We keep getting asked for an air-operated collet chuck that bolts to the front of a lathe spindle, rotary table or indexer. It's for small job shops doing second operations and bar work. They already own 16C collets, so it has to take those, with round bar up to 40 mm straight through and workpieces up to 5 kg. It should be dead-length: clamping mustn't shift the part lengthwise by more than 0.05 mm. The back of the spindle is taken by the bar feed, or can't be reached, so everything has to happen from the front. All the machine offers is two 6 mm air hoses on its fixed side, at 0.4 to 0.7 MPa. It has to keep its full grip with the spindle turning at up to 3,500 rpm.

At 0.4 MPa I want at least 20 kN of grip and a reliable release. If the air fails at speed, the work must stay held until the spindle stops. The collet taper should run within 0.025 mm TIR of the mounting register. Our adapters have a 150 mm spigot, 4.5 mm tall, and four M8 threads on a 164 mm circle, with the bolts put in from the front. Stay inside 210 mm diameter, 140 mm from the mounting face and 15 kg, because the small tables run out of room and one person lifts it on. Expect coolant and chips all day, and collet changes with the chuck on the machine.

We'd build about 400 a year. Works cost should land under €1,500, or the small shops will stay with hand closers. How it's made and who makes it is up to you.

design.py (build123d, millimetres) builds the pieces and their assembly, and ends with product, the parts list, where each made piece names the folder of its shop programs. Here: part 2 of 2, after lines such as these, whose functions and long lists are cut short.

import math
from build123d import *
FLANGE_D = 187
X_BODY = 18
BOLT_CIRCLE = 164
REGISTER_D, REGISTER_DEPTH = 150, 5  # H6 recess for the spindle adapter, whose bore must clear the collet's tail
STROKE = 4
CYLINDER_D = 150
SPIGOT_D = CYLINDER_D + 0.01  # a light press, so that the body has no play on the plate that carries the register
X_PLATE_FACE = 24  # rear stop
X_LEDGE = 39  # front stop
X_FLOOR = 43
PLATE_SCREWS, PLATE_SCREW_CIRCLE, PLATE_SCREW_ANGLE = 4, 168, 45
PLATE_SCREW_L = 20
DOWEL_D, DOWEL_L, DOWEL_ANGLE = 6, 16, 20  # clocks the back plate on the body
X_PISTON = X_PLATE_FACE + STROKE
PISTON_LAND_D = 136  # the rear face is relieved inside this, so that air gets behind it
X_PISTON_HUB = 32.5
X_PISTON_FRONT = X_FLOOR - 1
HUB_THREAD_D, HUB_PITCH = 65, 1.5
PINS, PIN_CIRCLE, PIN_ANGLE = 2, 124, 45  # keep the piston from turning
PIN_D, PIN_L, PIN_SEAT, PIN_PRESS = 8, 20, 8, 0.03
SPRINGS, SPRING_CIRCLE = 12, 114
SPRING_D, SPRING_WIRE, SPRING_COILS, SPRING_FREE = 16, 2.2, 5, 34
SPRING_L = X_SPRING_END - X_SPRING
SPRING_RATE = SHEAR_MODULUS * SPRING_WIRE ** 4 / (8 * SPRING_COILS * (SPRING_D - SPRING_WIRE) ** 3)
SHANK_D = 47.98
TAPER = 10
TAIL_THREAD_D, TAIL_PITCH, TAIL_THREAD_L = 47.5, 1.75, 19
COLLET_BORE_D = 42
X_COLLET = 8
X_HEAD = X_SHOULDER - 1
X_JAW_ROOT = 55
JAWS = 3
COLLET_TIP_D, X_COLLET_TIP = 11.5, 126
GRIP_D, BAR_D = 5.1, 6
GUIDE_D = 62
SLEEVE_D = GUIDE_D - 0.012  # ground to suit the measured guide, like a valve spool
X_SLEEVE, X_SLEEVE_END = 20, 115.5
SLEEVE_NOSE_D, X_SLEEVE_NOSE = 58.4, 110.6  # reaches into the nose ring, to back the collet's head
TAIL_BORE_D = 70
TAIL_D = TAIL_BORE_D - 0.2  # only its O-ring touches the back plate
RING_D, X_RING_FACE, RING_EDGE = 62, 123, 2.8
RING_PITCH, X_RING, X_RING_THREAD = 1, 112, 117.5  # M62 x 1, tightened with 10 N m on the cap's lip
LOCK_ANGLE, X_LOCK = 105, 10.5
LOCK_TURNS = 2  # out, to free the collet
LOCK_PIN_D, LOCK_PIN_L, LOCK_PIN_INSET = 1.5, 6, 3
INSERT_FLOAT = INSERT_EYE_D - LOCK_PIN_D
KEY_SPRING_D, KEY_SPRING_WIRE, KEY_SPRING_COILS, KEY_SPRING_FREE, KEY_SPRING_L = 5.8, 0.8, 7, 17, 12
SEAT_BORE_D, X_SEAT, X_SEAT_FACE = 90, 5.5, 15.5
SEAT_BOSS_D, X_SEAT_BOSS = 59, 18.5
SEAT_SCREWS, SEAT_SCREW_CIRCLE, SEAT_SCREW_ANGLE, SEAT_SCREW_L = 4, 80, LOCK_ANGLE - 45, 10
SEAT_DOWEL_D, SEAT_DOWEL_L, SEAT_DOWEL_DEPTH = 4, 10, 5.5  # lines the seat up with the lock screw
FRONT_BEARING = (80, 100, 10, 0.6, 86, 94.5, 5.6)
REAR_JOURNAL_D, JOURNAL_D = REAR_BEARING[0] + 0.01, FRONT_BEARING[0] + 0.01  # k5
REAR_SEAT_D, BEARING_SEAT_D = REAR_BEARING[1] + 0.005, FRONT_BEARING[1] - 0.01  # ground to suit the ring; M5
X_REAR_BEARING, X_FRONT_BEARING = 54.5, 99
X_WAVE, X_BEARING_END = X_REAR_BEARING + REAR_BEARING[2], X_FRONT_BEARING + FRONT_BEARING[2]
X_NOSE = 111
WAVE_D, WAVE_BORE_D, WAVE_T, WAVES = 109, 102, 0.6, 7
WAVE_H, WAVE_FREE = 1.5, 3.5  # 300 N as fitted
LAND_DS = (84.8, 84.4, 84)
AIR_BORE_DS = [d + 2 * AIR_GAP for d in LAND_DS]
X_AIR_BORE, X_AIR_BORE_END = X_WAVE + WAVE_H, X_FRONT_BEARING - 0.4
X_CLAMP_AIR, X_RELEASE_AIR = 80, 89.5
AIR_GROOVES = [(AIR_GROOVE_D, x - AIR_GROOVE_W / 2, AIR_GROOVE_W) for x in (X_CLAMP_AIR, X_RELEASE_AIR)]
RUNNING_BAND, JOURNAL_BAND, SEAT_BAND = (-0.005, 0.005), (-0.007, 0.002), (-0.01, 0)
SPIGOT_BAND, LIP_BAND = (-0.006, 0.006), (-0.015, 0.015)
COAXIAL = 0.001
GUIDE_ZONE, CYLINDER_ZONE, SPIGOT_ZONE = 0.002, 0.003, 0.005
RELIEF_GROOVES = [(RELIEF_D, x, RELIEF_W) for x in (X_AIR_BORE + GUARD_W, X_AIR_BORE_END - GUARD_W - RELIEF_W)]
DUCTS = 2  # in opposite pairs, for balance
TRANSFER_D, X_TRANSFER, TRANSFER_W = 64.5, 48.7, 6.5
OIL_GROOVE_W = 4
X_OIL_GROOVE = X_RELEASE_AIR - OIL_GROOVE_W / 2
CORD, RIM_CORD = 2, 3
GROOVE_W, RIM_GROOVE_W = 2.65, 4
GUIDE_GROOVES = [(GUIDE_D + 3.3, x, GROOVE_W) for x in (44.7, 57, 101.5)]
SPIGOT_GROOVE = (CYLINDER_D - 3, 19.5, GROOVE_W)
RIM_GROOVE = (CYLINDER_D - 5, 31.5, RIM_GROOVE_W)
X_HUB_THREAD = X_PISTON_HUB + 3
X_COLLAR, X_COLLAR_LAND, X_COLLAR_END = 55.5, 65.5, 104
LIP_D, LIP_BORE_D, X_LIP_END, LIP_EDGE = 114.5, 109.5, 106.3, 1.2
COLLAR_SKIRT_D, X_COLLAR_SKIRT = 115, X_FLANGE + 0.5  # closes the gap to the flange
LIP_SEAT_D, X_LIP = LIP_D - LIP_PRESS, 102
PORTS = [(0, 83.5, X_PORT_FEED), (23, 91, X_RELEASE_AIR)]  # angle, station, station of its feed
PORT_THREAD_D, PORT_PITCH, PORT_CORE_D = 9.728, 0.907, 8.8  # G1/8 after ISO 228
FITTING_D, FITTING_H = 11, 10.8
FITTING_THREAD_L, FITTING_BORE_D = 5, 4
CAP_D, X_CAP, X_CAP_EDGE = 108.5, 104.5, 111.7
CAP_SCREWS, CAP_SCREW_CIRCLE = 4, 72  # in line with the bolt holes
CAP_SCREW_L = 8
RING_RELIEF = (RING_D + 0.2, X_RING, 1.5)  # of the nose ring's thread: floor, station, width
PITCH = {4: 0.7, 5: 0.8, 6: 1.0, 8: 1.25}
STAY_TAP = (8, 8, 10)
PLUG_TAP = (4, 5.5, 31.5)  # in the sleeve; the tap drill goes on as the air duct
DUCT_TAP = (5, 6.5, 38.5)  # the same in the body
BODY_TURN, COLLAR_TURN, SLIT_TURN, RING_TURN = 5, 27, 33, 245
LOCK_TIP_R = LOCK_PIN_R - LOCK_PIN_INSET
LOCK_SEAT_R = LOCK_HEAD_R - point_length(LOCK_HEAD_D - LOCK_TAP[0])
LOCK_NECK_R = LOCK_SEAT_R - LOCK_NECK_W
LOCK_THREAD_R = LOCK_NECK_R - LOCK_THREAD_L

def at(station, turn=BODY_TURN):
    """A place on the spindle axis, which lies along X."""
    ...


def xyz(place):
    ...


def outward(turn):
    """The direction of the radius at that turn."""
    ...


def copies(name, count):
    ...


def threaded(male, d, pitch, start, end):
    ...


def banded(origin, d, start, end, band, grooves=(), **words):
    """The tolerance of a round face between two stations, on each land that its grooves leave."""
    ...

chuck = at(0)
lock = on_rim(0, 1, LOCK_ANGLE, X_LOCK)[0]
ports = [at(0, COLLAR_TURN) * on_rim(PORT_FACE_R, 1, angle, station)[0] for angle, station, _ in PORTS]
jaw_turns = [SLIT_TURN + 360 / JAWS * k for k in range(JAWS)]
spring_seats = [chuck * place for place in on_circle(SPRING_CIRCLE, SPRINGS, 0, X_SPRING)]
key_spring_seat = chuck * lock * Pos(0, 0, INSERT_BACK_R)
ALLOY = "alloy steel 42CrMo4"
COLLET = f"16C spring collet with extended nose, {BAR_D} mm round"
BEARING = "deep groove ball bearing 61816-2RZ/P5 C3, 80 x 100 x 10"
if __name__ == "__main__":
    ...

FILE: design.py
    LARGE_BEARING = "deep groove ball bearing 61817-2RZ/P5 C3, 85 x 110 x 13"
    FRONT, REAR = [1, 0, 0], [-1, 0, 0]
    SHOP_AIR, PRESSURE = 0.6, 0.7  # MPa, usual and highest
    AREA = math.pi / 4 * (CYLINDER_D ** 2 - TAIL_BORE_D ** 2)
    IN_HAND = (BAR_D - GRIP_D) / 2 / math.tan(math.radians(TAPER))
    THRUST = PRESSURE * AREA + SPRINGS * SPRING_RATE * (SPRING_FREE - SPRING_L + IN_HAND)
    LOCK_WAY = outward(BODY_TURN + LOCK_ANGLE)
    LOCK_OUT = math.ceil((LOCK_SEAT_R - LOCK_THREAD_R) / PITCH[8])
    JAW_SWING = round(math.degrees(STROKE * math.tan(math.radians(TAPER)) / (X_HEAD - X_JAW_ROOT)), 2)
    jaws = [f"jaw {k + 1}" for k in range(JAWS)]
    jaw_copies = copies("Collet jaw", JAWS)
    springs = copies("Spring", SPRINGS)
    plugs, body_plugs = copies("Plug", DUCTS), copies("Duct plug", DUCTS)
    pins = copies("Guide pin", PINS)
    rooms = [Pos(PISTON_LAND_D / 2, 0, (X_PLATE_FACE + X_PISTON) / 2), Pos(SPRING_CIRCLE / 2, 0, (X_PISTON_FRONT + X_FLOOR) / 2)]
    *guide_seals, hub_seal = copies("Sleeve O-ring", len(GUIDE_GROOVES) + 1)
    land_ends = (X_AIR_BORE, X_CLAMP_AIR, X_RELEASE_AIR, X_AIR_BORE_END)
    guide_grooves = [*GUIDE_GROOVES, (TRANSFER_D, X_TRANSFER, TRANSFER_W), (TRANSFER_D, X_OIL_GROOVE, OIL_GROOVE_W)]

    # At 0.4 to 0.7 MPa the taper turns the thrust into about 24 to 36 kN of grip. 0.4 MPa releases with 5.4 kN, against
    # 2.0 of springs, seals and a greased taper, or 5.0 if the taper is dry. If air is lost, springs and taper friction
    # keep about 24 kN of the grip, and the springs alone 10.
    # Supply: oiled air, filtered to 5 um, at 0.4 to 0.7 MPa from the host's 5/2 valve, in two 6 mm tubes; a pressure
    # switch there permits the spindle to run. The valve has two coils and a detent, so that it keeps its position when its
    # current fails, and the host feeds the release coil only while the spindle stands.
    # The rear fitting clamps and the front one releases. The host's spindle
    # turns the chuck, at 3,500 rpm at most; it has no electric parts.
    product = {
        "name": "Pneumatic rotary 16C collet chuck",
        "yearly": 400,
        "pieces": {
            "Body": {"folder": "body", "material": ALLOY, "finish": "blackened steel"},
            "Back plate": {"folder": "back_plate", "material": ALLOY, "finish": "steel"},
            "Collet seat": {"folder": "collet_seat", "material": ALLOY, "finish": "blackened steel",
                            "threads": [threaded(False, TAIL_THREAD_D, TAIL_PITCH, 0, X_SEAT_BOSS - X_SEAT)]},
            "Piston": {"folder": "piston", "material": ALLOY, "finish": "steel",
                       "threads": [threaded(False, HUB_THREAD_D, HUB_PITCH, X_HUB_THREAD - X_PISTON, X_PISTON_FRONT - X_PISTON)]},
            "Sleeve": {"folder": "sleeve", "material": "case-hardening steel 16MnCr5", "finish": "steel",
                       "threads": [threaded(True, HUB_THREAD_D, HUB_PITCH, X_PISTON_HUB + GROOVE_W - X_SLEEVE, X_PISTON_FRONT - X_SLEEVE)]},
            "Nose ring": {"folder": "nose_ring", "material": "stainless steel 303", "finish": "stainless steel",
                          "threads": [threaded(True, RING_D, RING_PITCH, 0, X_RING_THREAD - X_RING)]},
            # The collar's air bores are lined with 1.5 mm of tin bronze, welded on before they are finished to the drawn size
            "Collar": {"folder": "collar", "material": ALLOY, "finish": "blackened steel"},
            "Labyrinth ring": {"folder": "labyrinth_ring", "material": "stainless steel 303", "finish": "stainless steel"},
            "Cap": {"folder": "cap", "material": ALLOY, "finish": "blackened steel",
                    "threads": [threaded(False, RING_D, RING_PITCH, X_RING + RING_RELIEF[2] - X_CAP, X_RING_THREAD - X_CAP)]},
            "Lock screw": {"folder": "lock_screw", "material": ALLOY, "finish": "blackened steel",
                           "threads": [threaded(True, 8, PITCH[8], LOCK_THREAD_R - LOCK_TIP_R, LOCK_NECK_R - LOCK_TIP_R)]},
            "Lock insert": {"folder": "lock_insert", "material": "tool steel O1", "finish": "steel"},
            "Spring": {"folder": "spring", "material": "spring steel", "finish": "steel"},
            "Key spring": {"folder": "key_spring", "material": "spring steel", "finish": "steel"},
            # The collet is one piece of spring steel, drawn as a shank and three jaws
            "Collet": {"bought": COLLET, "material": "spring steel", "finish": "steel", "grams": 145,
                       "threads": [threaded(True, TAIL_THREAD_D, TAIL_PITCH, 0, TAIL_THREAD_L)]},
            "Collet jaw": {"bought": COLLET, "material": "spring steel", "finish": "steel", "grams": 180},
            # Each bearing is one unit, drawn as two rings; the outer one takes the room of balls, cage and seals
            "Bearing inner ring": {"bought": BEARING, "material": "bearing steel 100Cr6", "finish": "steel", "grams": 55},
            "Bearing outer ring": {"bought": BEARING, "material": "bearing steel 100Cr6", "finish": "steel", "grams": 95},
            "Rear bearing inner ring": {"bought": LARGE_BEARING, "material": "bearing steel 100Cr6", "finish": "steel", "grams": 105},
            "Rear bearing outer ring": {"bought": LARGE_BEARING, "material": "bearing steel 100Cr6", "finish": "steel", "grams": 165},
            "Wave spring": {"bought": f"bearing preload wave washer {WAVE_D} x {WAVE_BORE_D} x {WAVE_T}, {WAVE_FREE} high when free, 300 N at {WAVE_H}",
                            "material": "spring steel", "finish": "steel", "grams": 5.5, "flexible": True},
            "Fitting": {"bought": "straight push-in air fitting G1/8 for 6 mm tube, nickel-plated brass, 16 bar",
                        "material": "brass", "finish": "nickel", "grams": 11,
                        "threads": [threaded(True, PORT_THREAD_D, PORT_PITCH, 0, -FITTING_THREAD_L)]},
            "Fitting seal": {"bought": "PA6 sealing washer G1/8", "material": "PA6", "finish": "black plastic", "grams": 0.1},
            "Guide pin": {"bought": f"ISO2338 {PIN_D}x{PIN_L}"},
            "Dowel": {"bought": f"ISO2338 {DOWEL_D}x{DOWEL_L}"},
            "Seat dowel": {"bought": f"ISO2338 {SEAT_DOWEL_D}x{SEAT_DOWEL_L}"},
            "Lock pin": {"bought": f"spring pin ISO 8752 {LOCK_PIN_D} x {LOCK_PIN_L}", "material": "spring steel", "finish": "steel", "grams": 0.1},
            "Plug": {"bought": f"ISO4026 M{PLUG_TAP[0]}x{PLUG_TAP[0]}"},
            "Duct plug": {"bought": f"ISO4026 M{DUCT_TAP[0]}x{DUCT_TAP[0]}"},
            "Plate screw": {"bought": f"ISO4762 M6x{PLATE_SCREW_L}"},
            "Seat screw": {"bought": f"ISO4762 M4x{SEAT_SCREW_L}"},
            "Cap screw": {"bought": f"ISO4762 M4x{CAP_SCREW_L}", "finish": "stainless steel"},
            "Sleeve O-ring": {"bought": f"ORING {GUIDE_D}x{CORD}", "material": "rubber NBR"},
            "Tail O-ring": {"bought": f"ORING {TAIL_BORE_D}x{CORD}", "material": "rubber NBR"},
            "Plate O-ring": {"bought": f"ORING {SPIGOT_GROOVE[0]}x{CORD}", "material": "rubber NBR"},
            "Piston O-ring": {"bought": f"ORING {RIM_GROOVE[0]}x{RIM_CORD}", "material": "rubber NBR"},
        },
        # The spindle carries the back plate and the collar rides on the chuck, kept still by the host's stay in its
        # M8 hole; it stands first as the body that doesn't turn
        "bodies": {
            "collar": ["Collar-1", "Labyrinth ring-1", *copies("Fitting", 2), *copies("Fitting seal", 2),
                       "Bearing outer ring-1", "Rear bearing outer ring-1", "Wave spring-1"],
            "chuck": ["Body-1", "Back plate-1", "Collet seat-1", "Cap-1", "Nose ring-1", "Dowel-1", "Seat dowel-1",
                      "Tail O-ring-1", "Plate O-ring-1", *guide_seals, *springs, "Bearing inner ring-1", "Rear bearing inner ring-1",
                      *body_plugs, *copies("Plate screw", PLATE_SCREWS), *copies("Seat screw", SEAT_SCREWS),
                      *copies("Cap screw", CAP_SCREWS)],
            "lock screw": ["Lock screw-1", "Lock pin-1", "Key spring-1"],
            "lock insert": ["Lock insert-1"],
            "collet": ["Collet-1"],
            "piston": ["Piston-1", "Sleeve-1", hub_seal, "Piston O-ring-1", *pins, *plugs],
            **{name: [copy] for name, copy in zip(jaws, jaw_copies)},
        },
        "joins": [
            ["Labyrinth ring-1", "Collar-1", "press"],
            ["Back plate-1", "Body-1", "press"],
            ["Dowel-1", "Body-1", "press"],
            ["Seat dowel-1", "Back plate-1", "press"],
            ["Bearing inner ring-1", "Body-1", "press"],
            ["Rear bearing inner ring-1", "Body-1", "press"],
            ["Bearing outer ring-1", "Collar-1", "press"],
            ["Lock pin-1", "Lock screw-1", "press"],
            *[[pin, "Piston-1", "press"] for pin in pins],
            # Threads carry these; "glue" is thread locker, and on the plugs thread sealant
            ["Piston-1", "Sleeve-1", "glue"],
            *[[screw, "Body-1", "glue"] for screw in copies("Plate screw", PLATE_SCREWS) + copies("Cap screw", CAP_SCREWS)],
            *[[screw, "Back plate-1", "glue"] for screw in copies("Seat screw", SEAT_SCREWS)],
            *[[plug, "Body-1", "glue"] for plug in body_plugs],
            *[[plug, "Sleeve-1", "glue"] for plug in plugs],
        ],
        "joints": [
            {"name": "spin", "type": "hinge", "on": "collar", "moves": "chuck", "at": xyz(at(X_CLAMP_AIR)), "axis": FRONT},
            {"name": "clamp", "type": "slide", "on": "chuck", "moves": "piston", "at": xyz(at(X_CLAMP_AIR)), "axis": FRONT, "range": [-STROKE, 0]},
            {"name": "lock", "type": "screw", "on": "chuck", "moves": "lock screw", "at": xyz(chuck * lock), "axis": LOCK_WAY,
             "pitch": PITCH[8], "range": [0, 360 * LOCK_OUT], "comes_out": True, "holds_by": ["Lock screw-1", "Back plate-1"]},
            {"name": "key", "type": "slide", "on": "lock screw", "moves": "lock insert", "at": xyz(key_spring_seat), "axis": LOCK_WAY,
             "range": [0, INSERT_FLOAT]},
            # The range is one step of the setting; with the nose ring off, the collet unscrews right out
            {"name": "setting", "type": "screw", "on": "chuck", "moves": "collet", "at": xyz(at(X_COLLET)), "axis": FRONT,
             "pitch": TAIL_PITCH, "range": [-360, 0], "holds_by": ["Lock insert-1", "Collet-1"],
             "after": {"clamp": -STROKE, "lock": 360 * LOCK_TURNS}},
            # The leaves bend along their length, and may stop opening before the sleeve is fully back
            *[{"name": name, "type": "hinge", "on": "collet", "moves": name, "flexes": copy, "range": [0, JAW_SWING],
               "at": xyz(at(X_JAW_ROOT, turn + 180 / JAWS) * Pos((SHANK_D + COLLET_BORE_D) / 4, 0, 0)), "axis": outward(turn + 180 / JAWS + 90)}
              for name, copy, turn in zip(jaws, jaw_copies, jaw_turns)],
        ],
        "stops": [
            {"joint": "clamp", "at": 0, "between": ["Piston-1", "Body-1"]},
            {"joint": "clamp", "at": -STROKE, "between": ["Piston-1", "Back plate-1"]},
            {"joint": "lock", "at": 0, "between": ["Lock screw-1", "Back plate-1"]},
            *[{"joint": "key", "at": end, "between": ["Lock insert-1", "Lock pin-1"]} for end in (0, INSERT_FLOAT)],
        ],
        "followers": [{"joint": name, "between": [copy, "Sleeve-1"], "toward": 1} for name, copy in zip(jaws, jaw_copies)],
        "springs": [
            *[{"copy": copy, "from": ["chuck", xyz(seat)], "to": ["piston", xyz(seat * Pos(0, 0, SPRING_L))]} for copy, seat in zip(springs, spring_seats)],
            {"copy": "Key spring-1", "from": ["lock insert", xyz(key_spring_seat)], "to": ["lock screw", xyz(key_spring_seat * Pos(0, 0, KEY_SPRING_L))]},
        ],
        # Air on the clamping side at the ports' pressure, before the gap's 5 to 12% loss and without the springs
        "drives": [{"joint": "clamp", "by": ["Body-1", "Piston-1"], "speed": STROKE,
                    "rated": round(SHOP_AIR * AREA, -2), "peak": round(PRESSURE * AREA, -2)}],
        "tools": [{"on": "Collet-1", "at": xyz(at(X_COLLET_TIP)), "payload_kg": 5}],
        "order": [
            {"put": ["Body-1"]},
            {"put": body_plugs, "from": REAR, "travel": 35},
            {"put": guide_seals[:2], "from": REAR, "travel": 45},
            {"put": guide_seals[2:], "from": FRONT, "travel": 15},
            {"put": ["Dowel-1"], "from": REAR, "travel": 15},
            {"group": "piston unit", "steps": [
                {"put": ["Sleeve-1"]},
                {"put": plugs, "from": REAR, "travel": 12},
                {"put": [hub_seal], "from": FRONT, "travel": 95},
                {"put": ["Piston-1"], "from": FRONT, "travel": 100},
                {"put": pins, "from": REAR, "travel": 25},
                {"put": ["Piston O-ring-1"], "from": REAR, "travel": 20},
            ]},
            {"put": ["@piston unit"], "from": REAR, "travel": 115},
            {"put": springs, "from": REAR, "travel": 35},
            {"group": "plate unit", "steps": [
                {"put": ["Back plate-1"]},
                {"put": ["Tail O-ring-1", "Plate O-ring-1"], "from": FRONT, "travel": 12},
                {"put": ["Seat dowel-1"], "from": REAR, "travel": 25},
                {"put": ["Collet seat-1"], "from": REAR, "travel": 25},
                {"put": copies("Seat screw", SEAT_SCREWS), "from": REAR, "travel": 25},
            ]},
            # The springs hold the plate 6 mm off until its screws draw it home
            {"put": ["@plate unit"], "from": REAR, "travel": 30},
            {"put": copies("Plate screw", PLATE_SCREWS), "from": REAR, "travel": 32},
            {"put": ["Rear bearing inner ring-1", "Rear bearing outer ring-1"], "from": FRONT, "travel": 70},
            {"group": "collar unit", "steps": [
                {"put": ["Collar-1"]},
                {"put": ["Labyrinth ring-1"], "from": FRONT, "travel": 12},
                {"put": ["Bearing inner ring-1", "Bearing outer ring-1"], "from": FRONT, "travel": 15},
                {"put": ["Wave spring-1"], "from": REAR, "travel": 20},
            ]},
            # Pressed on by the front inner ring, while the rear outer ring slides into its seat
            {"put": ["@collar unit"], "from": FRONT, "travel": 70},
            {"put": ["Cap-1"], "from": FRONT, "travel": 20},
            {"put": copies("Cap screw", CAP_SCREWS), "from": FRONT, "travel": 28},
            *[{"put": [f"{name}-{k + 1}"], "from": outward(COLLAR_TURN + port[0]), "travel": 12}
              for k, port in enumerate(PORTS) for name in ("Fitting seal", "Fitting")],
            # The collet is screwed in with release air on, until its keyway faces the insert
            {"put": ["Collet-1", *jaw_copies], "from": FRONT, "travel": 120},
            {"group": "lock unit", "steps": [
                {"put": ["Lock screw-1"]},
                {"put": ["Key spring-1"], "from": [-v for v in LOCK_WAY], "travel": 22},
                {"put": ["Lock insert-1"], "from": [-v for v in LOCK_WAY], "travel": 10},
                {"put": ["Lock pin-1"], "from": FRONT, "travel": 10},
            ]},
            {"put": ["@lock unit"], "from": LOCK_WAY, "travel": 75},
            {"put": ["Nose ring-1"], "from": FRONT, "travel": 18},
        ],
        "show": [
            {"move": {"clamp": -STROKE}, "seconds": 1},
            {"move": {"clamp": 0}, "seconds": 1},
            {"move": {"spin": 720}, "seconds": 3, "steady": True},
            {"move": {"clamp": -STROKE}, "seconds": 1},
        ],
        "tolerances": {
            "Body": {"datums": [[0, -JOURNAL_D / 2, (X_FRONT_BEARING + X_BEARING_END) / 2 - X_BODY],
                                [0, -(JOURNAL_D + LAND_DS[2]) / 4, X_FRONT_BEARING - X_BODY]], "features": [
                *banded(X_BODY, CYLINDER_D, X_BODY, X_LEDGE, SPIGOT_BAND, position=CYLINDER_ZONE),
                *banded(X_BODY, GUIDE_D, X_FLOOR, X_NOSE, RUNNING_BAND, guide_grooves, position=GUIDE_ZONE),
                *banded(X_BODY, REAR_JOURNAL_D, X_REAR_BEARING, X_WAVE, JOURNAL_BAND, position=COAXIAL),
                *banded(X_BODY, JOURNAL_D, X_FRONT_BEARING, X_BEARING_END, JOURNAL_BAND),
                *[face for land in zip(LAND_DS, land_ends, land_ends[1:]) for face in banded(X_BODY, *land, RUNNING_BAND, position=COAXIAL)]]},
            "Collar": {"datums": [[0, -BEARING_SEAT_D / 2, (X_FRONT_BEARING + X_BEARING_END) / 2 - X_COLLAR_SKIRT],
                                  [0, -(BEARING_SEAT_D + FRONT_BEARING[5]) / 4, X_FRONT_BEARING - X_COLLAR_SKIRT]], "features": [
                *banded(X_COLLAR_SKIRT, REAR_SEAT_D, X_REAR_BEARING, X_WAVE, SEAT_BAND, position=COAXIAL),
                *banded(X_COLLAR_SKIRT, BEARING_SEAT_D, X_FRONT_BEARING, X_BEARING_END, SEAT_BAND),
                *[face for bore in zip(AIR_BORE_DS, land_ends, land_ends[1:])
                  for face in banded(X_COLLAR_SKIRT, *bore, RUNNING_BAND, AIR_GROOVES + RELIEF_GROOVES, position=COAXIAL)],
                *banded(X_COLLAR_SKIRT, LIP_SEAT_D, X_LIP, X_COLLAR_END, LIP_BAND)]},
            "Back plate": {"datums": [[0, -REGISTER_D / 2, REGISTER_DEPTH / 2], [0, -(FLANGE_D / 2 - 3), 0]], "features": [
                *banded(0, REGISTER_D, 0, REGISTER_DEPTH, "H6"),
                *banded(0, SPIGOT_D, X_BODY, X_PLATE_FACE, SPIGOT_BAND, [SPIGOT_GROOVE], position=SPIGOT_ZONE)]},
            "Sleeve": {"datums": [[0, -SLEEVE_D / 2, X_CLAMP_AIR - X_SLEEVE], [0, -(TAIL_D + HUB_THREAD_D) / 4, X_PISTON_HUB - X_SLEEVE]],
                       "features": banded(X_SLEEVE, SLEEVE_D, X_PISTON_FRONT, X_SLEEVE_NOSE, RUNNING_BAND)},
            "Labyrinth ring": {"features": banded(X_LIP, LIP_D, X_LIP, X_COLLAR_END, LIP_BAND)},
        },
        "stands": False,
        "mounted": ["Back plate-1"],
        "part_of": "lathe or rotary table",
        "spec": {
            "grams": 13500,
            "size": [X_COLLET_TIP, FLANGE_D, FLANGE_D],
            "mates": [["Back plate-1", f"PCD {BOLT_CIRCLE}"], ["Collar-1", "G1/8"], ["Collar-1", f"M{STAY_TAP[0]}"]],
            "loads": [{"in": "Body-1", "bar": 10 * PRESSURE}, {"on": "Collet-1", "newtons": round(THRUST, -2), "way": FRONT}],
            "flows": [{"of": "air", "bar": 10 * PRESSURE, "bore": 2, "in": xyz(port * Pos(0, 0, FITTING_H)), "out": xyz(chuck * room)}
                      for port, room in zip(ports, rooms)],
        },
    }
